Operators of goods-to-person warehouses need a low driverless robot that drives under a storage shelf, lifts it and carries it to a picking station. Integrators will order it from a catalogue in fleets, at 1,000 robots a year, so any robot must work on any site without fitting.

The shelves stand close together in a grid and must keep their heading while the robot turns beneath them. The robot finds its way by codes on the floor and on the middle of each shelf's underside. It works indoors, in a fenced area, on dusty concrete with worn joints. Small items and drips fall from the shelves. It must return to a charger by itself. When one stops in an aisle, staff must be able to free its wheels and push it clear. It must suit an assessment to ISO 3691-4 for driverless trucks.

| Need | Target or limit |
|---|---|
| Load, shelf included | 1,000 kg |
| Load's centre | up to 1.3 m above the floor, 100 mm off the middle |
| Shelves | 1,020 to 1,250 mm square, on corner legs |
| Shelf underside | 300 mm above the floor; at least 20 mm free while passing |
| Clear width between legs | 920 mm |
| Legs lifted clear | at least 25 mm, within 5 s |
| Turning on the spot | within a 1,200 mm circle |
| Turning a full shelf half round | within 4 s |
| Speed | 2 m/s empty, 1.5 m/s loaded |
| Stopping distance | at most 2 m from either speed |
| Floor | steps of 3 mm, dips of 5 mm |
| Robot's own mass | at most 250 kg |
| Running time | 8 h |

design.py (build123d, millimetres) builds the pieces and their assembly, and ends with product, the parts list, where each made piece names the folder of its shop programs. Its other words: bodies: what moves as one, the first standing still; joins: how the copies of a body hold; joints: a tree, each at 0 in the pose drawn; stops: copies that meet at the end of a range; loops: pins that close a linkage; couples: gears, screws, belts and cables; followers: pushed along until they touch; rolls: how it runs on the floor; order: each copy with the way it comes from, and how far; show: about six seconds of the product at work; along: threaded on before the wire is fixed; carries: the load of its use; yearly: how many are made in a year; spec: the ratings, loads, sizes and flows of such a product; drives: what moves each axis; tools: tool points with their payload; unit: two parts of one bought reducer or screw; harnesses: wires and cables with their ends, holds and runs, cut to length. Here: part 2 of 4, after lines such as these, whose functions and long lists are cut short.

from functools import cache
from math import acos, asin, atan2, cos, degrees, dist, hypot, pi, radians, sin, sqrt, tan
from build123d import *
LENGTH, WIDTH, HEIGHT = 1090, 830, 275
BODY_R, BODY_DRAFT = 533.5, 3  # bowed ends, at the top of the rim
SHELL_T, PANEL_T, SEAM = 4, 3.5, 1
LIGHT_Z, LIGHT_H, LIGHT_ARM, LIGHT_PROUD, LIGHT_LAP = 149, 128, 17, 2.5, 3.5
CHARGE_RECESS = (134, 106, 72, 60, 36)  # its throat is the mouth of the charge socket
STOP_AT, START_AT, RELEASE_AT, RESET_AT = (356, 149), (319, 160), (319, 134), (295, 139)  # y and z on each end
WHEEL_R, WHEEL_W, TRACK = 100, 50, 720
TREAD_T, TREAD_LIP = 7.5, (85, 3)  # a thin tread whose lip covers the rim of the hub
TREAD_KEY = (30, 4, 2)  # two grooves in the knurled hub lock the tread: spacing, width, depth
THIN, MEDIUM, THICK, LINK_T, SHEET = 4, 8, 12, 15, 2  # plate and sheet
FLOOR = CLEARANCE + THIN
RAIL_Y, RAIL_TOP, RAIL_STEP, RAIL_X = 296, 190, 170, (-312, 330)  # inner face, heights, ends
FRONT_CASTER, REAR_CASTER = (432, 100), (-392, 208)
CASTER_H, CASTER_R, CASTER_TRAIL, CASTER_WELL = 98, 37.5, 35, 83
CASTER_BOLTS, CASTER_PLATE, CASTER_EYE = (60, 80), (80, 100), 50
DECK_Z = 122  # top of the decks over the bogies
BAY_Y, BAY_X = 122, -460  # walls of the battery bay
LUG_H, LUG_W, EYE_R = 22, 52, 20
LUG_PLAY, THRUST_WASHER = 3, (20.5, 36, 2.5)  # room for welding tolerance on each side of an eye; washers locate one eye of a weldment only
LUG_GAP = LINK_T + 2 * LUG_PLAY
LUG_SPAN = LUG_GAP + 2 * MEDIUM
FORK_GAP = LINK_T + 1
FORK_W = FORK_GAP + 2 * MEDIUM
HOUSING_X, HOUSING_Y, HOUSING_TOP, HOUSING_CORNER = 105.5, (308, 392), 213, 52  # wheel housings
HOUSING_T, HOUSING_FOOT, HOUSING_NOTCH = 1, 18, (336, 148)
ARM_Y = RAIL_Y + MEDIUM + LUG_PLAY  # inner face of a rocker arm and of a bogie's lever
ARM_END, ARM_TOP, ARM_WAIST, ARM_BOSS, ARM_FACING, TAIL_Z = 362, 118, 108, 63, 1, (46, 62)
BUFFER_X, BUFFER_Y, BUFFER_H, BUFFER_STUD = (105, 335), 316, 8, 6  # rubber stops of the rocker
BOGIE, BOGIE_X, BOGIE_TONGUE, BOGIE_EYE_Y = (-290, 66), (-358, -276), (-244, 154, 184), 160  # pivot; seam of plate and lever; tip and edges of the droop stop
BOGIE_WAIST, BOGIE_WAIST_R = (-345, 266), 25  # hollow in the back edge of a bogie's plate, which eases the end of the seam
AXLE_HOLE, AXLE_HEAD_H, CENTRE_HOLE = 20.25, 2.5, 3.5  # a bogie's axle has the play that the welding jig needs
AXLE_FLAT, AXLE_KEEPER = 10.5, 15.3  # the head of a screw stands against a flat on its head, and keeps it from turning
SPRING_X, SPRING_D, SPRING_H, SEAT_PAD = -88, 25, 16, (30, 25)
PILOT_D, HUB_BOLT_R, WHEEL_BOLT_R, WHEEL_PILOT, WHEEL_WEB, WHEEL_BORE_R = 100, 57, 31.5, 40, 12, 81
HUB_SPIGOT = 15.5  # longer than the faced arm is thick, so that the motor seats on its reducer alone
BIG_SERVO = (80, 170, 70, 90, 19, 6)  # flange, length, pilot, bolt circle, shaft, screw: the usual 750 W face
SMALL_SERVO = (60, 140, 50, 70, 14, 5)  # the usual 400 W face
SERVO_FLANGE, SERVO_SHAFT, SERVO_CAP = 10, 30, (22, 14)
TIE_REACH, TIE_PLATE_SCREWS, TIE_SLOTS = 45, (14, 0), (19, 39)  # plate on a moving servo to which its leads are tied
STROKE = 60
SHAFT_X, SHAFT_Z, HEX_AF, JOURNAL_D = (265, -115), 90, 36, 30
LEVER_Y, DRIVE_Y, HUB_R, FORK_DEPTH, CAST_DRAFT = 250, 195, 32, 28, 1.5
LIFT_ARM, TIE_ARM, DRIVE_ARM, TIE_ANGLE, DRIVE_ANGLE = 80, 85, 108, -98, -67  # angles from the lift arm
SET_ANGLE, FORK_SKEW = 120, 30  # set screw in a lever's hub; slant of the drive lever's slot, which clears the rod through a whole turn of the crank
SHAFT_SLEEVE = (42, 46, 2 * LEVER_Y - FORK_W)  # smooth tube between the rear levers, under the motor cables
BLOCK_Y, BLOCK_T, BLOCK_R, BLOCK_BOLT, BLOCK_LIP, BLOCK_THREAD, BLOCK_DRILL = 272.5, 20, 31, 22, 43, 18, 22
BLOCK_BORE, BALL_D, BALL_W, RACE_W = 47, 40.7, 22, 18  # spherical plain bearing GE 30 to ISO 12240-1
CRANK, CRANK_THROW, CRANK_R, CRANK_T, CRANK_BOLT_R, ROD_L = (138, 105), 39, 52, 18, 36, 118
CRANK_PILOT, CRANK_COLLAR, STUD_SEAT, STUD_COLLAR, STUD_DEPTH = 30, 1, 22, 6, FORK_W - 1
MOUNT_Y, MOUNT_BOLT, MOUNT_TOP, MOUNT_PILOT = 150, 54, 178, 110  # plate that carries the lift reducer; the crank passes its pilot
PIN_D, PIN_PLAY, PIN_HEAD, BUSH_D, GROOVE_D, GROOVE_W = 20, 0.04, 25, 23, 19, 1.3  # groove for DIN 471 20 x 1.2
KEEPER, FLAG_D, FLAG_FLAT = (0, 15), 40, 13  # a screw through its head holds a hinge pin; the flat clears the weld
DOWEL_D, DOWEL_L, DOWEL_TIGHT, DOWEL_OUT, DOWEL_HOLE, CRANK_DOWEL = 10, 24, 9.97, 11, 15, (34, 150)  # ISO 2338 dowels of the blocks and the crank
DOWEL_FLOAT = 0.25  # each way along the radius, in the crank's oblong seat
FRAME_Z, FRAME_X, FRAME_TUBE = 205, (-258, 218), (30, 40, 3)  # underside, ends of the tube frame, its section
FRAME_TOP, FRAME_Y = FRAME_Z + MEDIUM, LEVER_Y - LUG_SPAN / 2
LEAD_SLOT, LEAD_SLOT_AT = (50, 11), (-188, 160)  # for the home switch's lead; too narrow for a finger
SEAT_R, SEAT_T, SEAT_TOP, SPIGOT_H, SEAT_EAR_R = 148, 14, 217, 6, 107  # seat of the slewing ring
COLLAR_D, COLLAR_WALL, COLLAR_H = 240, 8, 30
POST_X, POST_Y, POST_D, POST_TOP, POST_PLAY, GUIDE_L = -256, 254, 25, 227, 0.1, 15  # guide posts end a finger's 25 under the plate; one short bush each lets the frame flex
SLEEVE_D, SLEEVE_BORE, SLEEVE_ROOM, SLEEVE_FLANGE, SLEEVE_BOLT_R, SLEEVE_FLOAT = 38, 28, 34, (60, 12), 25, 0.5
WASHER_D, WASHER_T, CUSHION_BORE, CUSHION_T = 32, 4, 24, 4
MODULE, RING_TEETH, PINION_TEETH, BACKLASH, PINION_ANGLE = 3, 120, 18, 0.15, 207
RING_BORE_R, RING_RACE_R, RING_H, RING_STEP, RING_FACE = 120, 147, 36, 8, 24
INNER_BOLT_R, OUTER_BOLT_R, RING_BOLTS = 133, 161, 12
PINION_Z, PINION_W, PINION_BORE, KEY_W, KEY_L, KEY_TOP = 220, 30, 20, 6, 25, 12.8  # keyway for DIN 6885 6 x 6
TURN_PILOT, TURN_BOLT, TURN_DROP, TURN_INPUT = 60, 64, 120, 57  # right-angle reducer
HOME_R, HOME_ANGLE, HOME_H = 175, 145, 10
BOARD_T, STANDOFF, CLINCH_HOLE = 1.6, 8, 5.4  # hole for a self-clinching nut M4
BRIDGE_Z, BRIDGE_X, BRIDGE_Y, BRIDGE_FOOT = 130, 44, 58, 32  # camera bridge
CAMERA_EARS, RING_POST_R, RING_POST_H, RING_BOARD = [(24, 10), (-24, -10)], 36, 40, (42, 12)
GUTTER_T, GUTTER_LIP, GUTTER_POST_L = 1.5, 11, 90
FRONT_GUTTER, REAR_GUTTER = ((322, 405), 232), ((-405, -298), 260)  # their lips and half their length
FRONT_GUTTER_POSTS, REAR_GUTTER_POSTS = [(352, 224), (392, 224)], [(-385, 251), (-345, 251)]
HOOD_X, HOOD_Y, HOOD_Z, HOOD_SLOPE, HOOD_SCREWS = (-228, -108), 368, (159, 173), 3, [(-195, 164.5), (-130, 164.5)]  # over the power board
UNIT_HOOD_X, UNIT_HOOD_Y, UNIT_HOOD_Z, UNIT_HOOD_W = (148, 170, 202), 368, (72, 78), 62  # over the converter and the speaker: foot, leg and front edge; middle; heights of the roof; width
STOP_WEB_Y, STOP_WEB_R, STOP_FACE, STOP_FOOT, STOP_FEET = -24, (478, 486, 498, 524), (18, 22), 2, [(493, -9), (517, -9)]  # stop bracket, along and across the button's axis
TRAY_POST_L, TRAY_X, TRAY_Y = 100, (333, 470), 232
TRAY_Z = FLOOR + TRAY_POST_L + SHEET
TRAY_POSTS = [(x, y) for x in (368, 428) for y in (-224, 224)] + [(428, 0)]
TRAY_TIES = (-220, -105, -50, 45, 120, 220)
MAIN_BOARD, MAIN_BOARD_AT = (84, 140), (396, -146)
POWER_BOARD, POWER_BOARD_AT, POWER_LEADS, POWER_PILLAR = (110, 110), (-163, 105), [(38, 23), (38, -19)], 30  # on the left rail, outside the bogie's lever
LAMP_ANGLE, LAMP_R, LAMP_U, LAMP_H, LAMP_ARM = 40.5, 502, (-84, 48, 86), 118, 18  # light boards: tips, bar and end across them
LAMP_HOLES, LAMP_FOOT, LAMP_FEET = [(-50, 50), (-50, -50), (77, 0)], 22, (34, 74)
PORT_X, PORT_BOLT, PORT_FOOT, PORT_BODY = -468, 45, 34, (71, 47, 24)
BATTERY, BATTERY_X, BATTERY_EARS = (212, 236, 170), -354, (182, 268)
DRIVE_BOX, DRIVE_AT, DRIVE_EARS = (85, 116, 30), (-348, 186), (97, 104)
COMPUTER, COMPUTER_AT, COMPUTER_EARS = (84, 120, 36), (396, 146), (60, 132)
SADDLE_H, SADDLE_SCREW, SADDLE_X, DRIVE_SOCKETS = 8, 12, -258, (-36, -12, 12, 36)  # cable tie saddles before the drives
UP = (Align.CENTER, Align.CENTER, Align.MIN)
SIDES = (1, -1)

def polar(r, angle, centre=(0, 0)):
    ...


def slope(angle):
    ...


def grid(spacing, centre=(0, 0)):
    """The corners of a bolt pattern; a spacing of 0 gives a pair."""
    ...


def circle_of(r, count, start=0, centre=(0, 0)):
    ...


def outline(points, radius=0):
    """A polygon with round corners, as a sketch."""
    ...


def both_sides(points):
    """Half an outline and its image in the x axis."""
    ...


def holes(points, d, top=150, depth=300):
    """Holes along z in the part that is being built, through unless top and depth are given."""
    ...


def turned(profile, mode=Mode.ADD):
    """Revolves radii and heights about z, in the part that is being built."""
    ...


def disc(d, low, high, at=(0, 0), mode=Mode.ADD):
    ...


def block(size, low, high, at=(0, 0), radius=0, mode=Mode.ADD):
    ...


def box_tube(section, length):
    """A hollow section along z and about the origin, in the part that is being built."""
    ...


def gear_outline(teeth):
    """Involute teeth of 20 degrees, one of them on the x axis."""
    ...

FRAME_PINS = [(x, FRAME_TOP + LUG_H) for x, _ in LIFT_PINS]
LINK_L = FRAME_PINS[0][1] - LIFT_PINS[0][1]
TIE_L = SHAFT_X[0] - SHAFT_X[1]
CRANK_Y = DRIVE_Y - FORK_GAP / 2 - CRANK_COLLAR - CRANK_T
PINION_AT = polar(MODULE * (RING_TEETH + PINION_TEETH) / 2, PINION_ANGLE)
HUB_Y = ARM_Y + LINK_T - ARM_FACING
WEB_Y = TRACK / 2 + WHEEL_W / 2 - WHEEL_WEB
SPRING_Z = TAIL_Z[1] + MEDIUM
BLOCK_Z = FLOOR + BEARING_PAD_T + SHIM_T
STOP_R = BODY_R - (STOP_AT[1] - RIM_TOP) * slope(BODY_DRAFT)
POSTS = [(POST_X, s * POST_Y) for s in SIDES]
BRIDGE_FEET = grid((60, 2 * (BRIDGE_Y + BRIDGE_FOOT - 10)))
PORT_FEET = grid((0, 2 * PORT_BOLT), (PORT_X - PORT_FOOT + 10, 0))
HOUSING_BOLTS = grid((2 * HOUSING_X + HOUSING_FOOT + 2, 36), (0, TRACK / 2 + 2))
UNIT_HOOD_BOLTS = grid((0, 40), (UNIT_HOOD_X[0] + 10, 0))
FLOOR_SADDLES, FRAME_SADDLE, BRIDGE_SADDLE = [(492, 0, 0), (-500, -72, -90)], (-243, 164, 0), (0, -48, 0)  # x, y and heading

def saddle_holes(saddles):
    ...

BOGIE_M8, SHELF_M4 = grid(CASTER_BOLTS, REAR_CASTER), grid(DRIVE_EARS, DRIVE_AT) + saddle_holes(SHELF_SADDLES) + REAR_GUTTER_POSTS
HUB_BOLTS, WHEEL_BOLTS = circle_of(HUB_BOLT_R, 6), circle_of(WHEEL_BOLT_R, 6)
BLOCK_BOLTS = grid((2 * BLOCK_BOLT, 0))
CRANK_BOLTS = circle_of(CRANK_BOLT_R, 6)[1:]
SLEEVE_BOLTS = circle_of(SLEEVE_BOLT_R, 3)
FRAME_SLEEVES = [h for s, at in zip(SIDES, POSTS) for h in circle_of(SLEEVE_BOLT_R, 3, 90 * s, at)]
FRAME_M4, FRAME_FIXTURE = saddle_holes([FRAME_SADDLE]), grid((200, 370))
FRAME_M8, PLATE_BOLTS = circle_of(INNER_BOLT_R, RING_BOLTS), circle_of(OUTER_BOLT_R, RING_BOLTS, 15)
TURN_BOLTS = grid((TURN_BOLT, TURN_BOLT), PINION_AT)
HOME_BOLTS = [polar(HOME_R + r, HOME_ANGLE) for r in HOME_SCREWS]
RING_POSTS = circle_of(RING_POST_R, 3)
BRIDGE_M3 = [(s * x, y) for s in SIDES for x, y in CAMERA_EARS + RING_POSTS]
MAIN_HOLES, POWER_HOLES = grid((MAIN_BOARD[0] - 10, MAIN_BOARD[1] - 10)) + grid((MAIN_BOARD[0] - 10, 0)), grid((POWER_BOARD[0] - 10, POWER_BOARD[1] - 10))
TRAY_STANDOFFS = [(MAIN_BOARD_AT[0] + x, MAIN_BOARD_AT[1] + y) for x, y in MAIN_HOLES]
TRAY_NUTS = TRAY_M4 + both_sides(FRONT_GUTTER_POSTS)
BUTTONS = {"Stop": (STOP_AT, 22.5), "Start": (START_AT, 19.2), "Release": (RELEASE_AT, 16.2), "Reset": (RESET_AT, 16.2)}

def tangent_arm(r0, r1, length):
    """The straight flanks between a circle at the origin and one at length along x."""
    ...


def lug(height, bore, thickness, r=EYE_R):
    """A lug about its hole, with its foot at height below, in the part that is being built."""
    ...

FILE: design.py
def make_bogie_plate():
    """Carries a rear caster, and reaches through the rail's jaw to its lever; the tongue lies under the deck."""
    (x, y), (length, width), (back, front), (tip, inner, outer) = REAR_CASTER, CASTER_PLATE, BOGIE_X, BOGIE_TONGUE
    with BuildPart() as p:
        with BuildSketch() as s:
            add(outline([(x - length / 2, inner), (tip, inner), (tip, outer), (front, outer), (front, ARM_Y), (back, ARM_Y), BOGIE_WAIST, (x - length / 2, y + width / 2)]))
            fillet([v for v in s.vertices() if v.Y < BOGIE_WAIST[1] - 1], 8)
            fillet(s.vertices().sort_by_distance((*BOGIE_WAIST, 0))[0], BOGIE_WAIST_R)
        extrude(amount=THICK)
        holes([REAR_CASTER], CASTER_EYE)
        holes(BOGIE_M8, 8)
    return p.part


def make_bogie_lever():
    """Passes two thirds of its caster's load on to the rocker's tail."""
    (x, z), (back, front), top = BOGIE, BOGIE_X, CASTER_H + THICK + 6
    seat, (heel, tip) = SPRING_Z + SPRING_H + MEDIUM, (SPRING_X - s * (SEAT_PAD[0] / 2 + 4) for s in SIDES)
    with BuildPart() as p:
        extrude(outline([(back - 3, top), (back - 3, CASTER_H - 8), (x - 14, z - EYE_R), (x + 14, z - EYE_R), (x + 40, z + 10),
                         (heel, seat), (tip, seat), (tip, seat + 12), (front + 10, top)], 4), amount=LINK_T)
        holes([BOGIE], BUSH_D)
    return p.part


def make_bogie_eye():
    with BuildPart() as p:
        lug(CASTER_H - BOGIE[1], BUSH_D, LINK_T)
    return p.part


AXLE_GRIP = ARM_Y + LINK_T + LUG_PLAY - BAY_Y


def make_bogie_axle():
    """Goes in from the battery bay, through its wall and the rail."""
    with BuildPart() as p:
        turned([(0, -AXLE_HEAD_H), (PIN_HEAD / 2, -AXLE_HEAD_H), (PIN_HEAD / 2, 0), *pin_end(AXLE_GRIP)])
        with Locations((0, 0, AXLE_GRIP + 5 - CENTRE_HOLE)):
            Cone(0, CENTRE_HOLE * slope(30), CENTRE_HOLE, align=UP, mode=Mode.SUBTRACT)
        block((PIN_HEAD, PIN_HEAD), -AXLE_HEAD_H, 0, (0, -AXLE_FLAT - PIN_HEAD / 2), mode=Mode.SUBTRACT)
    return p.part


WHEEL_PROFILE = [(WHEEL_PILOT / 2, 0.5), (WHEEL_PILOT / 2 + 0.5, 0), (WHEEL_BORE_R - 4, 0), (WHEEL_BORE_R, -4), (WHEEL_BORE_R, WHEEL_WEB - WHEEL_W),
                 (WHEEL_R - TREAD_T, WHEEL_WEB - WHEEL_W), (WHEEL_R - TREAD_T, WHEEL_WEB - TREAD_LIP[1]), (TREAD_LIP[0], WHEEL_WEB - TREAD_LIP[1]),
                 (TREAD_LIP[0], WHEEL_WEB), (WHEEL_PILOT / 2, WHEEL_WEB)]


def tread_keys(middle, mode):
    """The two rings by which the tread reaches into the hub, in the part that is being built."""
    spacing, width, depth = TREAD_KEY
    r = WHEEL_R - TREAD_T
    for z in (middle - (spacing + width) / 2, middle + (spacing - width) / 2):
        turned([(r - depth, z), (r, z), (r, z + width), (r - depth, z + width)], mode)


def make_wheel_hub():
    """Dished hub that reaches over the reducer; z = 0 is the face on the output flange."""
    with BuildPart() as p:
        turned(WHEEL_PROFILE)
        tread_keys(WHEEL_WEB - WHEEL_W / 2, Mode.SUBTRACT)
        holes(WHEEL_BOLTS, 9)
    return p.part


TREAD_CROWN = [(WHEEL_R - 3, WHEEL_W / 2), (WHEEL_R - 0.4, WHEEL_W / 2 - 3), (WHEEL_R, 0)]


def make_tread(stock=0):
    """Polyurethane, moulded onto the knurled, grooved and primed hub, and turned true on it; crowned from its middle."""
    inner, half, (lip, lip_t) = WHEEL_R - TREAD_T, WHEEL_W / 2, TREAD_LIP
    crown = [(r + stock, z) for r, z in TREAD_CROWN]
    with BuildPart() as p:
        turned([(inner, -half), *[(r, -z) for r, z in crown[:-1]], *crown[::-1], (lip, half), (lip, half - lip_t), (inner, half - lip_t)])
        tread_keys(0, Mode.ADD)
    return p.part


# ---------------------------------------------------------------- lift
SHAFT_HALF = BLOCK_Y - (BALL_W - RACE_W) / 2 - 1
JOURNAL_PROFILE = [(JOURNAL_D / 2 - 1.02, SHAFT_HALF + BALL_W + 2), (JOURNAL_D / 2 - 0.02, SHAFT_HALF + BALL_W + 1), (JOURNAL_D / 2 - 0.02, SHAFT_HALF)]


def make_cross_shaft():
    """Hexagon bar, whose flats drive the levers, with a journal at each end."""
    with BuildPart() as p:
        with BuildSketch():
            RegularPolygon(HEX_AF / 2, 6, major_radius=False)
        extrude(amount=SHAFT_HALF, both=True)
        turned(both_sides([(0, JOURNAL_PROFILE[0][1]), *JOURNAL_PROFILE]))
    return p.part


# A lever's arms (the first is forked, the second takes a stud), the turn of its hexagon and the slant of its slot.
LIFT_LEVER, DRIVE_LEVER = (((LIFT_ARM, 0), (TIE_ARM, TIE_ANGLE)), 0, 0), (((DRIVE_ARM, 0),), -DRIVE_ANGLE % 60, FORK_SKEW)
HEX_HOLE = HEX_AF + 0.06


def lever_casting(arms, half):
    """A lever as cast, drafted both ways from its middle."""
    with BuildPart() as p:
        for length, angle in arms:
            for z in (0, half):
                less = z * slope(CAST_DRAFT)
                with BuildSketch(Plane.XY.offset(z).rotated((0, 0, angle))):
                    add(tangent_arm(HUB_R - 2 - less, EYE_R - less, length))
                    with Locations((length, 0)):
                        Circle(EYE_R - less)
            loft(ruled=True)
        Cone(HUB_R, HUB_R - half * slope(CAST_DRAFT), half, align=UP)
        mirror(about=Plane.XY)
    return p.part


def lever(arms, turn, skew):
    casting = lever_casting(arms, FORK_W / 2)
    with BuildPart() as p:
        add(casting)
        with Locations(Pos(*polar(*arms[0])) * Rot(0, 0, skew)):
            Box(2 * FORK_DEPTH, 3 * HUB_R, FORK_GAP, mode=Mode.SUBTRACT)
        for arm, d in zip(arms, (PIN_D, STUD_SEAT)):
            holes([polar(*arm)], d)
        with BuildSketch():
            RegularPolygon(HEX_HOLE / 2, 6, major_radius=False, rotation=30 + turn)
        extrude(amount=FORK_W, both=True, mode=Mode.SUBTRACT)
        with Locations(Rot(0, 0, SET_ANGLE + turn) * Rot(0, 90, 0)):
            Cylinder(4, 2 * HUB_R, align=UP, mode=Mode.SUBTRACT)
    return p.part


def make_lift_lever():
    """Forked bell crank: one arm lifts, the other takes the tie rod."""
    return lever(*LIFT_LEVER)


def make_drive_lever():
    return lever(*DRIVE_LEVER)


def link(length, waist):
    """A bar with a bushed eye at each end."""
    eyes = [(0, 0), (length, 0)]
    with BuildPart() as p:
        with BuildSketch() as s:
            with Locations(*eyes):
                Circle(EYE_R)
            with Locations((length / 2, 0)):
                Rectangle(length, waist)
            fillet([v for v in s.vertices() if abs(v.Y) > 1], 20)
        extrude(amount=LINK_T)
        holes(eyes, BUSH_D)
        chamfer(p.edges().filter_by(GeomType.CIRCLE).filter_by(lambda e: abs(e.radius - BUSH_D / 2) < 0.01).group_by(Axis.Z)[-1], 0.5)
    return p.part


def make_upper_link():
    return link(LINK_L, 26)


def make_tie_rod():
    return link(TIE_L, 22)


def make_crank_rod():
    return link(ROD_L, 28)


BLOCK_BASE = BLOCK_Z - SHAFT_Z


def blind_thread(d, core, thread, drilled):
    """Radii and depths of a tapped hole that ends in the drill's point."""
    return [(0, 0), (d / 2, 0), (d / 2, thread), (core / 2, thread), (core / 2, drilled), (0, drilled + 0.3 * core)]


def make_bearing_block():
    """Holds a self-aligning bearing against a lip; screwed and dowelled from below."""
    dowel = [(0, 0), (DOWEL_TIGHT / 2, 0), (DOWEL_TIGHT / 2, DOWEL_HOLE), (0, DOWEL_HOLE + 0.3 * DOWEL_D)]
    with BuildPart() as p:
        with BuildSketch():
            Circle(BLOCK_R)
            Rectangle(2 * BLOCK_R, -BLOCK_BASE, align=(Align.CENTER, Align.MAX))
        extrude(amount=BLOCK_T)
        holes([(0, 0)], BLOCK_LIP)
        holes([(0, 0)], BLOCK_BORE, RACE_W, RACE_W)
        for x, profile in [(0, dowel)] + [(x, blind_thread(8, 6.8, BLOCK_THREAD, BLOCK_DRILL)) for x, _ in BLOCK_BOLTS]:
            foot = (x, BLOCK_BASE, BLOCK_T / 2)
            revolve(Pos(foot) * outline(profile), axis=Axis(foot, (0, 1, 0)), mode=Mode.SUBTRACT)
    return p.part


CRANK_PROFILE = [(0, -4), (CRANK_PILOT / 2 - 0.52, -4), (CRANK_PILOT / 2 - 0.02, -3.5), (CRANK_PILOT / 2 - 0.02, 0), (CRANK_R, 0), (CRANK_R, CRANK_T), (0, CRANK_T)]
CRANK_COUNTERBORE = (14, 8.5)


def make_crank():
    """Disc and pin in one, on the lift reducer's output flange: a pilot centres it, and five screws and a dowel in an oblong seat drive it."""
    pin = outline([(0, -CRANK_COLLAR), (PIN_HEAD / 2, -CRANK_COLLAR), (PIN_HEAD / 2, 0), *pin_end(FORK_GAP)])
    with BuildPart() as p:
        turned(CRANK_PROFILE)
        revolve(Pos(CRANK_THROW, 0, CRANK_T + CRANK_COLLAR) * (Plane.XZ * pin), axis=Axis((CRANK_THROW, 0, 0), (0, 0, 1)))
        with BuildSketch(), Locations(polar(*CRANK_DOWEL)):
            SlotCenterToCenter(2 * DOWEL_FLOAT, DOWEL_D, rotation=CRANK_DOWEL[1])
        extrude(amount=CRANK_T, mode=Mode.SUBTRACT)
        holes(CRANK_BOLTS, 9)
        holes(CRANK_BOLTS, CRANK_COUNTERBORE[0], CRANK_T, CRANK_COUNTERBORE[1])
    return p.part


def pin_end(grip, start=0, d=PIN_D, groove=(GROOVE_D, GROOVE_W)):
    """Radii and heights of a pin's journal, circlip groove and lead-in; z = 0 is the face of its head."""
    r, floor, low, high = (d - PIN_PLAY) / 2, groove[0] / 2, grip + 0.3, grip + 0.3 + groove[1]
    return [(r, start), (r, low), (floor, low), (floor, high), (r, high), (r, grip + 4), (r - 1, grip + 5), (0, grip + 5)]


PIN_HEAD_H, PIN_SEAT, PRESS, BUSH_PRESS = 4, MEDIUM - 0.5, 0.05, 0.04


def make_pivot_pin():
    """The seat under its head is tight in a lever's fork, so that only the bush runs on it."""
    seat = (PIN_D + PRESS) / 2
    with BuildPart() as p:
        turned([(0, -PIN_HEAD_H), (PIN_HEAD / 2, -PIN_HEAD_H), (PIN_HEAD / 2, 0), (seat, 0), (seat, PIN_SEAT), *pin_end(FORK_W, PIN_SEAT)])
    return p.part


def make_hinge_pin():
    """Slides in from outside where the rocker and the upper frame part from the chassis."""
    r = (PIN_D - PIN_PLAY) / 2
    with BuildPart() as p:
        turned([(0, -PIN_HEAD_H), (FLAG_D / 2, -PIN_HEAD_H), (FLAG_D / 2, 0), (r, 0), (r, LUG_SPAN - 2), (r - 1, LUG_SPAN - 1), (0, LUG_SPAN - 1)])
        split(bisect_by=Plane.XZ.offset(FLAG_FLAT), keep=Keep.BOTTOM)
        holes([KEEPER], 5.5)
    return p.part


def make_stud():
    """Pressed into a lever up to its collar; it carries a tie rod."""
    seat, end = (STUD_SEAT + PRESS) / 2, -STUD_COLLAR - STUD_DEPTH
    with BuildPart() as p:
        turned([(0, end), (seat - 1, end), (seat, end + 1), (seat, -STUD_COLLAR), (PIN_HEAD / 2, -STUD_COLLAR), (PIN_HEAD / 2, 0), *pin_end(FORK_GAP)])
    return p.part


def make_upper_frame():
    """Floor of the tube frame. The links come up through its slots, and the right guide sleeve finds its post in an oblong seat."""
    with BuildPart() as p:
        with BuildSketch():
            add(outline(both_sides([(228, 275), (150, 275), (120, 237), (-120, 237), (-150, 275), (-212, 275), (-230, 289), (-260, 289), (-290, 258), (-290, 228), (-264, 202)]), 10))
            with Locations(*[(x, s * LEVER_Y) for x, _ in FRAME_PINS for s in SIDES]):
                RectangleRounded(2 * EYE_R + 4, LUG_GAP, 2, mode=Mode.SUBTRACT)
            with Locations(POSTS[1]):
                SlotCenterToCenter(2 * SLEEVE_FLOAT, SLEEVE_D, rotation=90, mode=Mode.SUBTRACT)
            with Locations(LEAD_SLOT_AT):
                SlotOverall(*LEAD_SLOT, rotation=110, mode=Mode.SUBTRACT)
        extrude(amount=MEDIUM)
        for points, d in (([(0, 0)], 2 * SEAT_R + 0.4), ([PINION_AT], TURN_PILOT), (POSTS[:1], SLEEVE_D),
                          (FRAME_FIXTURE + FRAME_SLEEVES, 6.6), (FRAME_M4, 4), (HOME_BOLTS, 3)):
            holes(points, d)
        with Locations(*[(x, y, MEDIUM) for x, y in TURN_BOLTS]):
            CounterSinkHole(3.3, 6.75, counter_sink_angle=90)  # for ISO 10642 M6
    return p.part


SIDE_TUBE_L, CROSS_TUBE_L = FRAME_X[1] - FRAME_X[0], 2 * (FRAME_Y - FRAME_TUBE[0])
REAMER_HOLES, REAMER_ROOM, VENT_D = [x - sum(FRAME_X) / 2 for x, _ in FRAME_PINS], 25, 4  # the lugs' reamer runs out into the side tubes


def make_side_tube():
    """Four tubes carry the load from the ring to the links, and fence in the gears under the plate."""
    with BuildPart() as p:
        box_tube(FRAME_TUBE, SIDE_TUBE_L)
        with Locations(*[(0, 0, z) for z in REAMER_HOLES]):
            Cylinder(REAMER_ROOM / 2, FRAME_TUBE[0], rotation=(0, 90, 0), align=UP, mode=Mode.SUBTRACT)
    return p.part


def make_cross_tube():
    with BuildPart() as p:
        box_tube(FRAME_TUBE, CROSS_TUBE_L)
        Cylinder(VENT_D / 2, FRAME_TUBE[1], rotation=(-90, 0, 0), align=UP, mode=Mode.SUBTRACT)
    return p.part


SPIGOT_R, SEAT_EARS = RING_BORE_R - 0.05, circle_of(SEAT_EAR_R, 4, 45)


def make_ring_seat():
    """Welded into the upper frame, then clamped by its ears and faced. Its spigot centres the slewing ring, and so sets the mesh of the gears."""
    bore, top = COLLAR_D / 2 - COLLAR_WALL, SEAT_T + SPIGOT_H
    with BuildPart() as p:
        turned([(bore, 0), (SEAT_R, 0), (SEAT_R, SEAT_T), (SPIGOT_R, SEAT_T), (SPIGOT_R, top - 1), (SPIGOT_R - 1, top), (bore, top)])
        for at in SEAT_EARS:
            disc(16, 0, top, at)
        holes(SEAT_EARS, 6.6)
        holes(FRAME_M8, 8)
    return p.part


def make_ring_collar():
    """Keeps the seat from dishing."""
    return make_tube(COLLAR_D - 2 * COLLAR_WALL, COLLAR_D, COLLAR_H)


POST_L, POST_SEAT, POST_THREAD, POST_DRILL = POST_TOP - FLOOR, DECK_Z - FLOOR, 16, 21


def tapped_ends(length, d, core, thread, drilled):
    """A blind tapped hole in each end of a round post."""
    for z, way in ((0, 1), (length, -1)):
        turned([(r, z + way * h) for r, h in blind_thread(d, core, thread, drilled)], Mode.SUBTRACT)


def make_guide_post():
    seat, r = (POST_D - PIN_PLAY) / 2, (POST_D - POST_PLAY) / 2
    with BuildPart() as p:
        turned([(0, 0), (seat - 1, 0), (seat, 1), (seat, POST_SEAT), (r, POST_SEAT), (r, POST_L - 1), (r - 1, POST_L), (0, POST_L)])
        tapped_ends(POST_L, 8, 6.8, POST_THREAD, POST_DRILL)
    return p.part


SLEEVE_FOOT, SLEEVE_STOP, SLEEVE_TOP = DECK_Z + CUSHION_T - FRAME_Z, POST_TOP - CUSHION_T - STROKE - FRAME_Z, MEDIUM - 1


def make_guide_sleeve():
    """Hangs from the upper frame. Its foot and its inner shoulder stop on rubber rings, which give the last millimetre to the crank's dead centres."""
    r, (flange, high) = SLEEVE_D / 2 - 0.03, SLEEVE_FLANGE
    with BuildPart() as p:
        turned([(SLEEVE_BORE / 2, SLEEVE_FOOT + 0.5), (SLEEVE_BORE / 2 + 0.5, SLEEVE_FOOT), (r - 1, SLEEVE_FOOT), (r, SLEEVE_FOOT + 1), (r, -high), (flange / 2, -high), (flange / 2, 0),
                (r, 0), (r, SLEEVE_TOP - 0.5), (r - 0.5, SLEEVE_TOP), (SLEEVE_ROOM / 2, SLEEVE_TOP), (SLEEVE_ROOM / 2, SLEEVE_STOP), (SLEEVE_BORE / 2, SLEEVE_STOP)])
        holes(SLEEVE_BOLTS, 5)
    return p.part


def make_end_washer():
    with BuildPart() as p:
        disc(WASHER_D, 0, WASHER_T)
        holes([(0, 0)], 8.4)
    return p.part


def make_pinion():
    with BuildPart() as p:
        extrude(gear_outline(PINION_TEETH), amount=PINION_W, dir=(0, 0, 1))
        holes([(0, 0)], PINION_BORE)
        block((KEY_TOP, KEY_W), 0, PINION_W, (KEY_TOP / 2, 0), mode=Mode.SUBTRACT)
    return p.part

# ---------------------------------------------------------------- sheet metal
def folded(path, thickness=SHEET):
    """The section of a sheet folded along the corners of its middle line, with one thickness as the inner radius."""
    with BuildSketch() as s:
        with BuildLine():
            FilletPolyline(*path, radius=1.5 * thickness)
        trace(line_width=thickness)
    return s.sketch


HOUSING_PATH = [(s * x, z) for s, way in ((-1, 1), (1, -1))
                for x, z in [(HOUSING_X + HOUSING_FOOT, FLOOR + HOUSING_T / 2), (HOUSING_X, FLOOR + HOUSING_T / 2),
                             (HOUSING_X, HOUSING_TOP - HOUSING_CORNER), (HOUSING_X - HOUSING_CORNER, HOUSING_TOP)][::way]]


def make_wheel_housing():
    """Keeps what the tyre throws off the electrics; the rocker arm passes one leg, the bogie's lever the other."""
    (inner, outer), (notch_y, notch_z) = HOUSING_Y, HOUSING_NOTCH
    with BuildPart() as p:
        extrude(Plane.XZ.offset(-inner) * folded(HOUSING_PATH, HOUSING_T), amount=outer - inner, dir=(0, 1, 0))
        for s in SIDES:
            block((3 * HOUSING_FOOT, 2 * (notch_y - inner)), 0, notch_z, (s * HOUSING_X, inner), mode=Mode.SUBTRACT)
        holes(HOUSING_BOLTS, 4.5)
    return p.part


def gutter_path(lips):
    return [(lips[0], GUTTER_LIP), (lips[0], GUTTER_T / 2), (lips[1], GUTTER_T / 2), (lips[1], GUTTER_LIP)]


def gutter(lips, half, posts):
    """Catches what falls through the gap round the plate, and sheds it beside the electrics."""
    with BuildPart() as p:
        extrude(Plane.XZ * folded(gutter_path(lips), GUTTER_T), amount=half, both=True)
        holes(both_sides(posts), 4.5)
    return p.part


def make_front_gutter():
    return gutter(*FRONT_GUTTER, FRONT_GUTTER_POSTS)


def make_rear_gutter():
    return gutter(*REAR_GUTTER, REAR_GUTTER_POSTS)


HOOD_BACK = RAIL_Y + MEDIUM + GUTTER_T / 2
HOOD_PATH = [(HOOD_BACK, HOOD_Z[0]), (HOOD_BACK, HOOD_Z[1]), (HOOD_Y, HOOD_Z[1] - (HOOD_Y - HOOD_BACK) * slope(HOOD_SLOPE))]


def make_board_hood():
    """Keeps drips off the power board."""
    with BuildPart() as p:
        extrude(Plane.YZ.offset(HOOD_X[0]) * folded(HOOD_PATH, GUTTER_T), amount=HOOD_X[1] - HOOD_X[0], dir=(1, 0, 0))
        with Locations(*[(x, HOOD_BACK, z) for x, z in HOOD_SCREWS]):
            Cylinder(2.25, 2 * GUTTER_T, rotation=(90, 0, 0), mode=Mode.SUBTRACT)
    return p.part


UNIT_HOOD_PATH = [(UNIT_HOOD_X[0], FLOOR + GUTTER_T / 2), (UNIT_HOOD_X[1], FLOOR + GUTTER_T / 2), (UNIT_HOOD_X[1], UNIT_HOOD_Z[0]), (UNIT_HOOD_X[2], UNIT_HOOD_Z[1])]


def make_unit_hood():
    """Roof over the end of a unit that lies under the gap round the plate; it sheds backwards, down its leg."""
    with BuildPart() as p:
        extrude(Plane.XZ * folded(UNIT_HOOD_PATH, GUTTER_T), amount=UNIT_HOOD_W / 2, both=True)
        holes(UNIT_HOOD_BOLTS, 4.5)
    return p.part


STOP_INSET = PANEL_T + 0.4  # the flat face clears the panel's bow
STOP_SEAT = polar(-STOP_INSET, BODY_DRAFT, (STOP_R, STOP_AT[1]))


def on_stop(out, up):
    """Radius and height of a point, measured from the middle of the stop bracket's face."""
    return polar(up, BODY_DRAFT + 90, polar(out, BODY_DRAFT, STOP_SEAT))


def stop_web():
    """The stop bracket's web between its two bends; the notch passes the lower arm of the light."""
    (back, inner, notch, outer), low, half, arm = STOP_WEB_R, FLOOR + 2 * THIN, STOP_FACE[1], LIGHT_Z - LAMP_H / 2
    with BuildSketch() as s:
        add(outline([(inner, low), (outer, low), (outer, low + 14), (notch, arm - 8), (notch, arm + LAMP_ARM + 6), on_stop(-18, -half),
                     on_stop(-2 * THIN, -half), on_stop(-2 * THIN, half), on_stop(-28, half), (back, STOP_AT[1] - half), (back, arm - 24)]))
        fillet([v for v in s.vertices() if v.Y > low + 1 and v.X < outer - 12], 4)
    return s.sketch


def make_stop_bracket():
    """Takes a blow on the stop button to the base plate; the button's nut clamps the panel to its face."""
    (_, inner, _, outer), (wide, half), middle = STOP_WEB_R, STOP_FACE, STOP_WEB_Y - THIN / 2
    r, z = on_stop(-THIN / 2, -half)
    face = Plane(Pos(r, 0, z) * Rot(0, -BODY_DRAFT, 0))
    with BuildPart() as p:
        extrude(Plane.XZ.offset(-STOP_WEB_Y) * stop_web(), amount=THIN)
        extrude(face * folded([(-2.5 * THIN, middle), (0, middle), (0, wide)], THIN), amount=2 * half, dir=face.z_dir)
        extrude(Plane.YZ.offset(inner) * folded([(middle, FLOOR + 3 * THIN), (middle, FLOOR + THIN / 2), (STOP_FOOT, FLOOR + THIN / 2)], THIN), amount=outer - inner, dir=(1, 0, 0))
        with Locations(face.location * Pos(0, 0, half)):
            Cylinder(BUTTONS["Stop"][1] / 2, 2 * THIN, rotation=(0, 90, 0), mode=Mode.SUBTRACT)
        holes(STOP_FEET, 4.5, FLOOR + THIN, THIN)
    return p.part


def make_tie_plate():
    """Lies between a servo's two lead caps, and takes the flexing of the cables off them."""
    with BuildPart() as p:
        extrude(outline(both_sides([(-14, 12), (TIE_REACH - 9, 12), (TIE_REACH - 9, TIE_SLOTS[1] + 6), (TIE_REACH + 7, TIE_SLOTS[1] + 6)]), 3), amount=SHEET)
        for y in [s * y for s in SIDES for y in TIE_SLOTS]:
            block((6, 3), 0, SHEET, (TIE_REACH, y), 1, Mode.SUBTRACT)
        holes(grid(TIE_PLATE_SCREWS), 4.5)
    return p.part


BRIDGE_PATH = [(s * y, z) for s, way in ((-1, 1), (1, -1))
               for y, z in [(BRIDGE_Y + BRIDGE_FOOT, FLOOR + THIN / 2), (BRIDGE_Y, FLOOR + THIN / 2), (BRIDGE_Y, BRIDGE_Z - THIN / 2)][::way]]


def make_camera_bridge():
    """Top hat over the hole in the floor; the two cameras sit back to back on it."""
    with BuildPart() as p:
        extrude(Plane.YZ * folded(BRIDGE_PATH, THIN), amount=BRIDGE_X, both=True)
        with BuildSketch(Plane.XZ):
            with Locations((0, 90)):
                RectangleRounded(48, 48, 6)
        extrude(amount=2 * BRIDGE_Y, both=True, mode=Mode.SUBTRACT)
        holes(BRIDGE_FEET, 4.5)
        holes(BRIDGE_M3, 3)
        holes(saddle_holes([BRIDGE_SADDLE]), 4)
    return p.part


TRAY_PATH = [(TRAY_X[0] + SHEET / 2, RAIL_TOP), (TRAY_X[0] + SHEET / 2, TRAY_Z - SHEET / 2), (TRAY_X[1], TRAY_Z - SHEET / 2)]


def make_tray():
    """Shelf for the controls, over the caster beam; the harness is tied along its flange."""
    with BuildPart() as p:
        extrude(Plane.XZ * folded(TRAY_PATH), amount=TRAY_Y, both=True)
        chamfer(p.edges().filter_by(Axis.Z).group_by(Axis.X)[-1], 28)
        with BuildSketch(Plane.YZ):
            with Locations(*[(y, RAIL_TOP - 9) for y in TRAY_TIES]):
                SlotOverall(12, 5)
        extrude(amount=TRAY_X[1], mode=Mode.SUBTRACT)
        for points, d in ((TRAY_POSTS, 6.6), (TRAY_STANDOFFS, 4.2), (TRAY_NUTS, CLINCH_HOLE)):
            holes(points, d)
    return p.part


PORT_PATH = [(PORT_X - PORT_FOOT, FLOOR + THIN / 2), (PORT_X - THIN / 2, FLOOR + THIN / 2), (PORT_X - THIN / 2, CHARGE_RECESS[0] + 32)]
PORT_M4 = grid((2 * PORT_BOLT, 0), (0, CHARGE_RECESS[0]))


def make_port_bracket():
    """Angle that holds the charge port against the push of the charger's sprung plug."""
    with BuildPart() as p:
        extrude(Plane.XZ * folded(PORT_PATH, THIN), amount=PORT_BOLT + 10, both=True)
        with BuildSketch(Plane.YZ):
            with Locations(*PORT_M4):
                Circle(2)
        extrude(amount=-LENGTH, mode=Mode.SUBTRACT)
        holes(PORT_FEET, 4.5)
    return p.part


LAMP_PATH = [(-LAMP_FOOT, FLOOR + SHEET / 2), (SHEET / 2, FLOOR + SHEET / 2), (SHEET / 2, LIGHT_Z + LAMP_H / 2)]


def make_left_light_bracket():
    """Holds a light board behind its diffuser; the buttons reach through the C."""
    tip, _, end = LAMP_U
    low, high, bar = LIGHT_Z - LAMP_H / 2, LIGHT_Z + LAMP_H / 2, end - 20
    shape = [(20, 0), (end, 0), (end, high), (tip + 20, high), (tip + 20, high - LAMP_ARM), (bar, high - LAMP_ARM), (bar, low + LAMP_ARM), (tip + 20, low + LAMP_ARM), (tip + 20, low), (20, low)]
    with BuildPart() as p:
        extrude(Plane.XZ * folded(LAMP_PATH), amount=100, both=True)
        with BuildSketch(Plane.YZ):
            add(outline(shape, 3))
            with Locations(*[(u, LIGHT_Z + v) for u, v in LAMP_HOLES]):
                Circle(2.1, mode=Mode.SUBTRACT)
        extrude(amount=50, both=True, mode=Mode.INTERSECT)
        holes([(-13, u) for u in LAMP_FEET], 4.5)
    return p.part


def make_right_light_bracket():
    with BuildPart() as p:
        add(make_left_light_bracket())
        mirror(about=Plane.XZ, mode=Mode.REPLACE)
    return p.part


# ---------------------------------------------------------------- bare boards
def make_main_board():
    with BuildPart() as p:
        block(MAIN_BOARD, 0, BOARD_T, radius=3)
        holes(MAIN_HOLES, 3.2)
    return p.part


def make_power_board():
    with BuildPart() as p:
        block(POWER_BOARD, 0, BOARD_T, radius=3)
        holes(POWER_HOLES, 3.2)
        holes([h for at in POWER_LEADS for h in grid((0, 14), at)], 4.4)
    return p.part


def make_light_board():
    tip, bar, end = LAMP_U
    with BuildPart() as p:
        extrude(outline(both_sides([(end, LAMP_H / 2), (tip, LAMP_H / 2), (tip, LAMP_H / 2 - LAMP_ARM), (bar, LAMP_H / 2 - LAMP_ARM)]), 3), amount=BOARD_T)
        holes(LAMP_HOLES, 3.2)
    return p.part


def make_ring_board():
    with BuildPart() as p:
        disc(2 * RING_BOARD[0], 0, BOARD_T)
        holes([(0, 0)], 2 * RING_BOARD[1])
        holes(RING_POSTS, 3.2)
    return p.part


# ---------------------------------------------------------------- standard parts
PITCH = {3: 0.5, 4: 0.7, 5: 0.8, 6: 1, 8: 1.25, 10: 1.5}
HEADS = {"ISO4762": {3: (5.5, 3), 4: (7, 4), 5: (8.5, 5), 6: (10, 6), 8: (13, 8), 10: (16, 10)},
         "ISO7380": {5: (9.5, 2.75), 6: (10.5, 3.3), 8: (14, 4.4)}, "ISO10642": {6: (13.44, 3.72), 8: (17.92, 4.96)}, "ISO4026": {8: (8, 0)}}


def hexagon(across, low, high, mode=Mode.ADD, angle=0):
    extrude(Pos(0, 0, low) * outline(circle_of(across / sqrt(3), 6, angle)), amount=high - low, mode=mode)


def make_screw(standard, d, length):
    (head, high), r = HEADS[standard][d], d / 2
    top = {"ISO4762": [(r, 0), (head / 2, 0), (head / 2, 0.9 * high), (0.45 * head, high), (0, high)],
           "ISO7380": [(r, 0), (head / 2, 0), (head / 2, 0.15 * high), (0.45 * head, 0.45 * high), (0.36 * head, 0.78 * high), (0.25 * head, high), (0, high)],
           "ISO10642": [(r, -high), (head / 2, 0), (0, 0)], "ISO4026": [(r, 0), (0, 0)]}[standard]
    with BuildPart() as p:
        turned([(0, -length), (r - 0.4, -length), (r, 0.4 - length), *top])
        hexagon(d * (0.8 if standard == "ISO4762" else 0.55), top[-1][1] - 0.45 * d, top[-1][1], Mode.SUBTRACT)
    return p.part


def make_tube(bore, outside, length):
    """Tubes, wrapped bushes, washers, rubber rings and clinch standoffs."""
    with BuildPart() as p:
        disc(outside, 0, length)
        holes([(0, 0)], bore, length, length)
    return p.part


def make_shaft_sleeve():
    return make_tube(*SHAFT_SLEEVE)


def make_spherical_bearing():
    """z = 0 is the face of its outer ring."""
    with BuildPart() as p:
        with Locations((0, 0, RACE_W / 2)):
            Sphere(BALL_D / 2)
            Cylinder(BALL_D, BALL_W, mode=Mode.INTERSECT)
        disc(BLOCK_BORE + BUSH_PRESS, 0, RACE_W)
        holes([(0, 0)], JOURNAL_D)
    return p.part


def make_circlip(d=GROOVE_D, width=GROOVE_W):
    """For a groove of this diameter and width."""
    with BuildPart() as p:
        with BuildSketch():
            with Locations((0, 0.5)):
                Circle(0.61 * d)
            with Locations((0, -d / 2 - 1)):
                RectangleRounded(11.6, 5, 1)
                Rectangle(3.6, 8, mode=Mode.SUBTRACT)
            Circle(d / 2, mode=Mode.SUBTRACT)
        extrude(amount=width - 0.1)
        holes(grid((7.6, 0), (0, -d / 2 - 1.5)), 2)
    return p.part


def make_pillar(length, d=3, across=5.5):
    """Male-female hexagon standoff."""
    with BuildPart() as p:
        hexagon(across, 0, length, angle=30)
        disc(d, -6, 0)
        holes([(0, 0)], d, length, 6)
    return p.part


def make_tray_post():
    """Hexagon spacer, tapped M6 at both ends."""
    with BuildPart() as p:
        hexagon(10, 0, TRAY_POST_L)
        for top in (14, TRAY_POST_L):
            holes([(0, 0)], 6, top, 14)
    return p.part


def make_nut(d, across, high):
    with BuildPart() as p:
        hexagon(across, 0, high)
        holes([(0, 0)], d)
    return p.part


def make_terminal_nut():
    with BuildPart() as p:
        hexagon(8, 0, 4.7)
        turned([(0, 4.7), (3.75, 4.7), (3.2, 6.2), (0, 6.2)])
        holes([(0, 0)], 5)
    return p.part


def make_terminal_cap():
    with BuildPart() as p:
        turned([(4.5, 0), (5.8, 0), (5.8, 9), (4.3, 10.5), (0, 10.5), (0, 9.2), (4.5, 9.2)])
    return p.part


def make_clinch_nut():
    with BuildPart() as p:
        disc(7.9, 0, 2)
        disc(CLINCH_HOLE, -0.9, 0)
        holes([(0, 0)], 4)
    return p.part


def make_dowel():
    with BuildPart() as p:
        disc(DOWEL_D, 0, DOWEL_L)
        chamfer(p.edges().filter_by(GeomType.CIRCLE), 1)
    return p.part


def make_key():
    """DIN 6885 A."""
    with BuildPart() as p:
        with BuildSketch():
            SlotOverall(KEY_L, KEY_W)
        extrude(amount=KEY_W)
    return p.part


def make_tie_saddle():
    """A cable lies along x over its bridge."""
    with BuildPart() as p:
        block((SADDLE_SCREW + 10, 12), 0, EAR_T, (SADDLE_SCREW / 2, 0), 2)
        block((10, 8), EAR_T, SADDLE_H)
        block((5.5, 8), EAR_T, SADDLE_H - 2, mode=Mode.SUBTRACT)
        holes([(SADDLE_SCREW, 0)], 4.5)
    return p.part


def make_buffer():
    with BuildPart() as p:
        turned([(0, -BUFFER_STUD), (3, -BUFFER_STUD), (3, 0), (10, 0), (10, BUFFER_H - 2), (7, BUFFER_H), (0, BUFFER_H)])
    return p.part


def make_spring():
    with BuildPart() as p:
        disc(SPRING_D, 0, SPRING_H)
        chamfer(p.edges().sort_by(Axis.Z)[-1], 1)
        disc(6, -BUFFER_STUD, 0)
    return p.part


# ---------------------------------------------------------------- bought drive units
def servo_caps(servo):
    """Where along a servo its power and its encoder lead leave."""
    return -servo[1] / 2, 20 - servo[1]


def servo_back(servo, side=1):
    """A place on a servo between its lead caps: z points off the case, x the way that the leads leave."""
    return Plane((0, servo[0] / 2, sum(servo_caps(servo)) / 2), (side, 0, 0), (0, 1, 0)).location


def make_servo_stator(servo):
    """Case with windings, brake and encoder; the flange face is z = 0."""
    size, length, pilot, circle, shaft, screw = servo
    bolts = circle_of(circle / 2, 4, 45)
    with BuildPart() as p:
        block((size, size), -length, 0)
        disc(1.3 * size, -length, 0, mode=Mode.INTERSECT)
        for at in grid((size, size)):
            relief = size - circle / sqrt(2) + 2 * screw
            block((relief, relief), -length, -SERVO_FLANGE, at, screw - 1, Mode.SUBTRACT)
        for at in [(s * size / 2, k * size / 10) for s in SIDES for k in (-2, -1, 0, 1, 2)]:
            block((4, 3), 45 - length, -SERVO_FLANGE - 8, at, mode=Mode.SUBTRACT)  # cooling grooves
        for z in servo_caps(servo):
            block(SERVO_CAP, z - SERVO_CAP[0] / 2, z + SERVO_CAP[0] / 2, (0, (size + SERVO_CAP[1]) / 2), 2)
        with Locations(*[servo_back(servo) * Pos(*at) for at in grid(TIE_PLATE_SCREWS)]):
            Cylinder(2, 16, mode=Mode.SUBTRACT)
        disc(pilot - 0.04, 0, 3)
        disc(size / 2 + 1, 60 - length, -15, mode=Mode.SUBTRACT)
        holes([(0, 0)], shaft + 0.06, 3, length - 12)
        holes(bolts, screw + 0.6, 0, SERVO_FLANGE)
    return p.part


def make_servo_rotor(servo):
    size, length, _, _, shaft, _ = servo
    with BuildPart() as p:
        disc(shaft, 16 - length, SERVO_SHAFT)
        disc(size / 2, 60.1 - length, -15.1)
        block((5, 5), 8, SERVO_SHAFT - 2, (shaft / 2 - 0.5, 0))  # its key
    return p.part


def make_input_pinion(servo):
    """A reducer's input sleeve with the sun gear, keyed on the motor shaft."""
    shaft = servo[4]
    with BuildPart() as p:
        disc(shaft + 13, 5, SERVO_SHAFT + 3)
        disc(14, SERVO_SHAFT + 3, SERVO_SHAFT + 14)
        holes([(0, 0)], shaft + 0.02, SERVO_SHAFT + 0.1, SERVO_SHAFT)
        block((5.4, 5.02), 0, SERVO_SHAFT, (shaft / 2 - 0.5, 0), mode=Mode.SUBTRACT)
    return p.part


@cache
def input_room(servo):
    """What a reducer leaves free for the motor's pilot, its screws and the input pinion."""
    _, _, pilot, circle, shaft, screw = servo
    with BuildPart() as p:
        disc(pilot, 0, 3.5)
        disc(shaft + 7, 0, 5)
        disc(shaft + 13.06, 4.95, SERVO_SHAFT + 3.05)
        disc(15, 5, SERVO_SHAFT + 16)
        for at in circle_of(circle / 2, 4, 45):
            disc(screw, 0, 13, at)
    return p.part


HUB_OUT = WEB_Y - HUB_Y


def make_wheel_reducer():
    """Wheel-hub gearbox, whose two output bearings lie inside the wheel; z = 0 is its face on the rocker arm."""
    room = input_room(BIG_SERVO)
    with BuildPart() as p:
        turned([(0, -HUB_SPIGOT), (PILOT_D / 2 - 0.5, -HUB_SPIGOT), (PILOT_D / 2 - 0.02, 0.5 - HUB_SPIGOT), (PILOT_D / 2 - 0.02, 0), (ARM_BOSS, 0), (ARM_BOSS, 10), (50, 10), (50, HUB_OUT - 4),
                (40.03, HUB_OUT - 4), (40.03, HUB_OUT - 11.95), (44.03, HUB_OUT - 11.95), (44.03, 20.95), (0, 20.95)])
        add(Pos(0, 0, -HUB_SPIGOT) * room, mode=Mode.SUBTRACT)
        holes(HUB_BOLTS, 6.6)
    return p.part


def make_wheel_carrier():
    with BuildPart() as p:
        turned([(7.5, 21), (44, 21), (44, HUB_OUT - 12), (40, HUB_OUT - 12), (40, HUB_OUT), (WHEEL_PILOT / 2 - 0.02, HUB_OUT), (WHEEL_PILOT / 2 - 0.02, HUB_OUT + 5),
                (WHEEL_PILOT / 2 - 1, HUB_OUT + 6), (0, HUB_OUT + 6), (0, 30), (7.5, 30)])
        holes(WHEEL_BOLTS, 8, HUB_OUT, 16)
    return p.part


LIFT_BODY, LIFT_OUT = 145, CRANK_Y - MOUNT_Y


def make_lift_reducer():
    """Three planetary stages; z = 0 is its face on the mount."""
    room = input_room(BIG_SERVO)
    with BuildPart() as p:
        turned([(0, -LIFT_BODY), (52, -LIFT_BODY), (52, -105), (58, -100), (58, 0), (MOUNT_PILOT / 2 - 0.02, 0), (MOUNT_PILOT / 2 - 0.02, 15), (MOUNT_PILOT / 2 - 1, 16), (0, 16)])
        block((2 * MOUNT_BOLT + 22, 2 * MOUNT_BOLT + 22), -14, 0, radius=11)
        turned([(0, -108.05), (20.03, -108.05), (20.03, -30.05), (48.03, -30.05), (48.03, -4.95), (45.03, -4.95), (45.03, 16), (0, 16)], Mode.SUBTRACT)
        add(Pos(0, 0, -LIFT_BODY) * room, mode=Mode.SUBTRACT)
        holes(grid((2 * MOUNT_BOLT, 2 * MOUNT_BOLT)), 11)
    return p.part


def make_lift_carrier():
    with BuildPart() as p:
        turned([(0, -100), (7.5, -100), (7.5, -108), (20, -108), (20, -30), (48, -30), (48, -5), (45, -5), (45, LIFT_OUT), (CRANK_PILOT / 2, LIFT_OUT), (CRANK_PILOT / 2, LIFT_OUT - 5), (0, LIFT_OUT - 5)])
        holes(CRANK_BOLTS, 8, LIFT_OUT, 15)
        holes([polar(*CRANK_DOWEL)], DOWEL_TIGHT, LIFT_OUT, DOWEL_HOLE)
    return p.part


TURN_FACE = Pos(0, TURN_INPUT, -TURN_DROP) * Rot(90, 0, 0)
KEY_AT = Pos(PINION_BORE / 2 - 3.5, 0, PINION_Z - FRAME_Z + KEY_L / 2 + 2) * Rot(0, 90, 0)
TURN_END = PINION_Z - FRAME_Z + PINION_W - 0.5


def make_turn_reducer():
    """Bevel stage below, planetary stage above; z = 0 is its face under the upper frame."""
    room = input_room(SMALL_SERVO)
    with BuildPart() as p:
        disc(TURN_PILOT - 0.04, 0, 6)
        block((80, 80), -14, 0, radius=8)
        disc(76, 36 - TURN_DROP, -14)
        block((72, 36 + TURN_INPUT), -36 - TURN_DROP, 36 - TURN_DROP, (0, TURN_INPUT / 2 - 18), 4)
        turned([(0, -135.05), (12.53, -135.05), (12.53, -113.5), (23, -113.5), (23, -104), (12.53, -104), (12.53, -60.05), (25.03, -60.05), (25.03, -19.95), (12.53, -19.95), (12.53, 6), (0, 6)], Mode.SUBTRACT)
        add(TURN_FACE * room, mode=Mode.SUBTRACT)
        holes(grid((TURN_BOLT, TURN_BOLT)), 6, 0, 14)
    return p.part


def make_turn_carrier():
    key, seat, r = make_key(), PINION_Z - FRAME_Z, PINION_BORE / 2 - 0.01
    with BuildPart() as p:
        turned([(0, -135), (12.5, -135), (12.5, -112.9), (22, -112.9), (22, -105), (12.5, -105), (12.5, -60), (25, -60), (25, -20), (12.5, -20), (12.5, seat), (r, seat), (r, TURN_END - 0.5), (r - 0.5, TURN_END), (0, TURN_END)])
        add(KEY_AT * key, mode=Mode.SUBTRACT)
        holes([(0, 0)], 8, TURN_END, 18)
    return p.part


def make_inner_ring():
    """The fixed ring of the slewing bearing."""
    r, race = RING_RACE_R - 0.05, (RING_H + RING_STEP) / 2
    with BuildPart() as p:
        turned([(RING_BORE_R, 0), (r, 0), (r, race - 5), (r + 5, race), (r, race + 5), (r, RING_H), (RING_BORE_R, RING_H)])
        holes(FRAME_M8, 9)
        holes(FRAME_M8, 14, RING_H, 11)
        with Locations(Rot(0, 0, 15) * Pos(RING_BORE_R - 3, 0, race)):
            Cylinder(3, 10, rotation=(0, 90, 0))  # grease nipple
    return p.part


def make_gear_ring():
    race = (RING_H - RING_STEP) / 2
    with BuildPart() as p:
        extrude(gear_outline(RING_TEETH), amount=RING_FACE, dir=(0, 0, 1))
        disc(2 * OUTER_BOLT_R + 26, RING_FACE, RING_H)
        turned([(0, 0), (RING_RACE_R, 0), (RING_RACE_R, race - 5), (RING_RACE_R + 5, race), (RING_RACE_R, race + 5), (RING_RACE_R, RING_H), (0, RING_H)], Mode.SUBTRACT)
        holes(PLATE_BOLTS, 8, RING_H, 18)
        holes([polar(HOME_R - 10, HOME_ANGLE)], 12, 5, 5)  # home mark
    return p.part


def make_caster_plate():
    """z = 0 is the floor, for the plate and the fork of a caster."""
    with BuildPart() as p:
        block((CASTER_BOLTS[0] + 20, CASTER_BOLTS[1] + 20), CASTER_H - 6, CASTER_H, radius=10)
        turned([(0, 83), (24, 83), (24, 88), (18, 88), (18, CASTER_H - 6), (0, CASTER_H - 6)])
        holes(grid(CASTER_BOLTS), 9)
    return p.part


def make_caster_fork():
    with BuildPart() as p:
        turned([(0, 78), (32, 78), (34, 80), (34, 91), (18.05, 91), (18.05, 88.05), (24.05, 88.05), (24.05, 82.98), (0, 82.98)])
        extrude(Plane.XZ * outline([(-CASTER_TRAIL - 16, 22), (-CASTER_TRAIL + 14, 22), (30, 80), (-30, 80)], 5), amount=6.5, both=True)
        with Locations((-CASTER_TRAIL, 0, CASTER_R)):
            Cylinder(7.53, 20, rotation=(90, 0, 0), mode=Mode.SUBTRACT)
    return p.part


def make_caster_wheels():
    with BuildPart() as p:
        turned(both_sides([(0, 31), (10, 31), (10, 28), (26, 28), (28, 32), (CASTER_R - 2, 32), (CASTER_R, 30), (CASTER_R, 9), (CASTER_R - 2, 7.5), (13, 7.5), (13, 6.6), (7.5, 6.6)]))
    return p.part


# ---------------------------------------------------------------- bought electrics
EAR_T = 3
# Sockets in their unit's coordinates: plug, middle of the mouth, way out, row of pins, size of the mouth.
SOCKETS = {
    "Servo drive": {**{name: (plug, (DRIVE_BOX[0] / 2, y, 12), (1, 0, 0), (0, 1, 0), size) for name, y, (plug, size) in zip(
                        ("encoder B", "power B", "encoder A", "power A"), DRIVE_SOCKETS, 2 * (("Micro-Fit 2x3", (11, 8)), ("Mega-Fit 2x3", (19, 14))))},
                    "supply": ("XT60", (22, 0, 30), (0, 0, 1), (1, 0, 0), (16, 9)), "bus": ("Micro-Fit 2x8", (-20, 0, 30), (0, 0, 1), (1, 0, 0), (26, 8)),
                    "home": ("JST XH 3", (0, -44, 30), (0, 0, 1), (0, 1, 0), (11, 7))},
    "Battery": {"load": ("SB50", (-60, 118, 145), (0, 1, 0), (1, 0, 0), (36, 17)), "charge": ("SB50", (-75, -118, 145), (0, -1, 0), (1, 0, 0), (36, 17)),
                "bus": ("Micro-Fit 2x2", (-10, -118, 150), (0, -1, 0), (1, 0, 0), (8, 8)), "pilot": ("Micro-Fit 2x1", (-75, -118, 118), (0, -1, 0), (1, 0, 0), (5, 8))},
    "Computer": {"up": ("USB-A", (0, -12, 36), (0, 0, 1), (0, 1, 0), (13, 6)), "down": ("USB-A", (0, 14, 36), (0, 0, 1), (0, 1, 0), (13, 6)),
                 "strobe": ("Micro-Fit 2x2", (0, 40, 36), (0, 0, 1), (0, 1, 0), (8, 8)), "supply": ("Micro-Fit 2x3", (-22, -44, 36), (0, 0, 1), (0, 1, 0), (11, 8)),
                 "net": ("RJ45", (24, -42, 36), (0, 0, 1), (0, 1, 0), (11.9, 7))},
    "Safety controller": {"io": ("Micro-Fit 2x11", (-18, 0, 32), (0, 0, 1), (0, 1, 0), (35, 8)), "motion": ("Micro-Fit 2x9", (2, 0, 32), (0, 0, 1), (0, 1, 0), (29, 8)),
                          "release": ("Micro-Fit 2x4", (22, 0, 32), (0, 0, 1), (0, 1, 0), (14, 8))},
    "Converter": {"io": ("Mini-Fit 2x2", (-20, 0, 32), (0, 0, 1), (1, 0, 0), (10, 10))},
}
SOCKET_DEPTH = {"Micro-Fit": 6, "Mini-Fit": 9, "Mega-Fit": 11, "XT60": 8, "SB50": 15, "JST": 5, "USB-A": 12, "RJ45": 13}


def cut_sockets(unit):
    for plug, at, out, row, size in SOCKETS.get(unit, {}).values():
        with Locations(Plane(at, row, out).location):
            depth = SOCKET_DEPTH[plug.split()[0]]
            Box(*size, 2 * depth, mode=Mode.SUBTRACT)
            if plug in ("XT60", "SB50"):
                with GridLocations(size[0] / 4, 0, 3, 1):
                    Box(1.2, size[1] / 2, depth, align=(Align.CENTER, Align.CENTER, Align.MAX))  # two contacts and the wall between them


def make_case(unit, size, ears, fins=()):
    """A cased unit on a flange with screw holes; fins lists its cooling grooves across y."""
    with BuildPart() as p:
        block(size, 0, size[2], radius=3)
        block([max(a, b + 10) for a, b in zip(size, ears)], 0, EAR_T, radius=3)
        for y in fins:
            block((size[0], 2.5), size[2] - 4, size[2], (0, y), mode=Mode.SUBTRACT)
        holes(grid(ears), 4.5)
        cut_sockets(unit)
    return p.part


ANTENNAS = [(32, 0), (32, 46)]


def make_computer():
    case = make_case("Computer", COMPUTER, COMPUTER_EARS, (-28, -24, 1, 27, 31, 54))
    with BuildPart() as p:
        add(case)
        for at in ANTENNAS:
            disc(12, COMPUTER[2] - 5, COMPUTER[2], at)
            disc(6.35, COMPUTER[2], COMPUTER[2] + 6, at)  # SMA socket, 1/4-36
    return p.part


def make_antenna():
    with BuildPart() as p:
        turned([(3.175, 0), (5, 0), (5, 14), (4, 16), (3.5, 54), (2, 56), (0, 56), (0, 7), (3.175, 7)])
    return p.part


def make_battery():
    length, width, high = BATTERY
    with BuildPart() as p:
        block(BATTERY, 0, high - 6, radius=6)
        block((length + 2, width + 2), high - 6, high, radius=7)  # lid
        for s in SIDES:
            block((24, BATTERY_EARS[1] + 16), DECK_Z - FLOOR, DECK_Z - FLOOR + EAR_T, (s * BATTERY_EARS[0] / 2, 0), 4)
            block((30, 100), high - 14, high, (s * 55, 0), 8, Mode.SUBTRACT)  # grips
        holes(grid(BATTERY_EARS), 6.6)
        cut_sockets("Battery")
    return p.part


CONTACTOR_H, CONTACTOR_STUDS = 52, [(0, 10), (0, -10)]
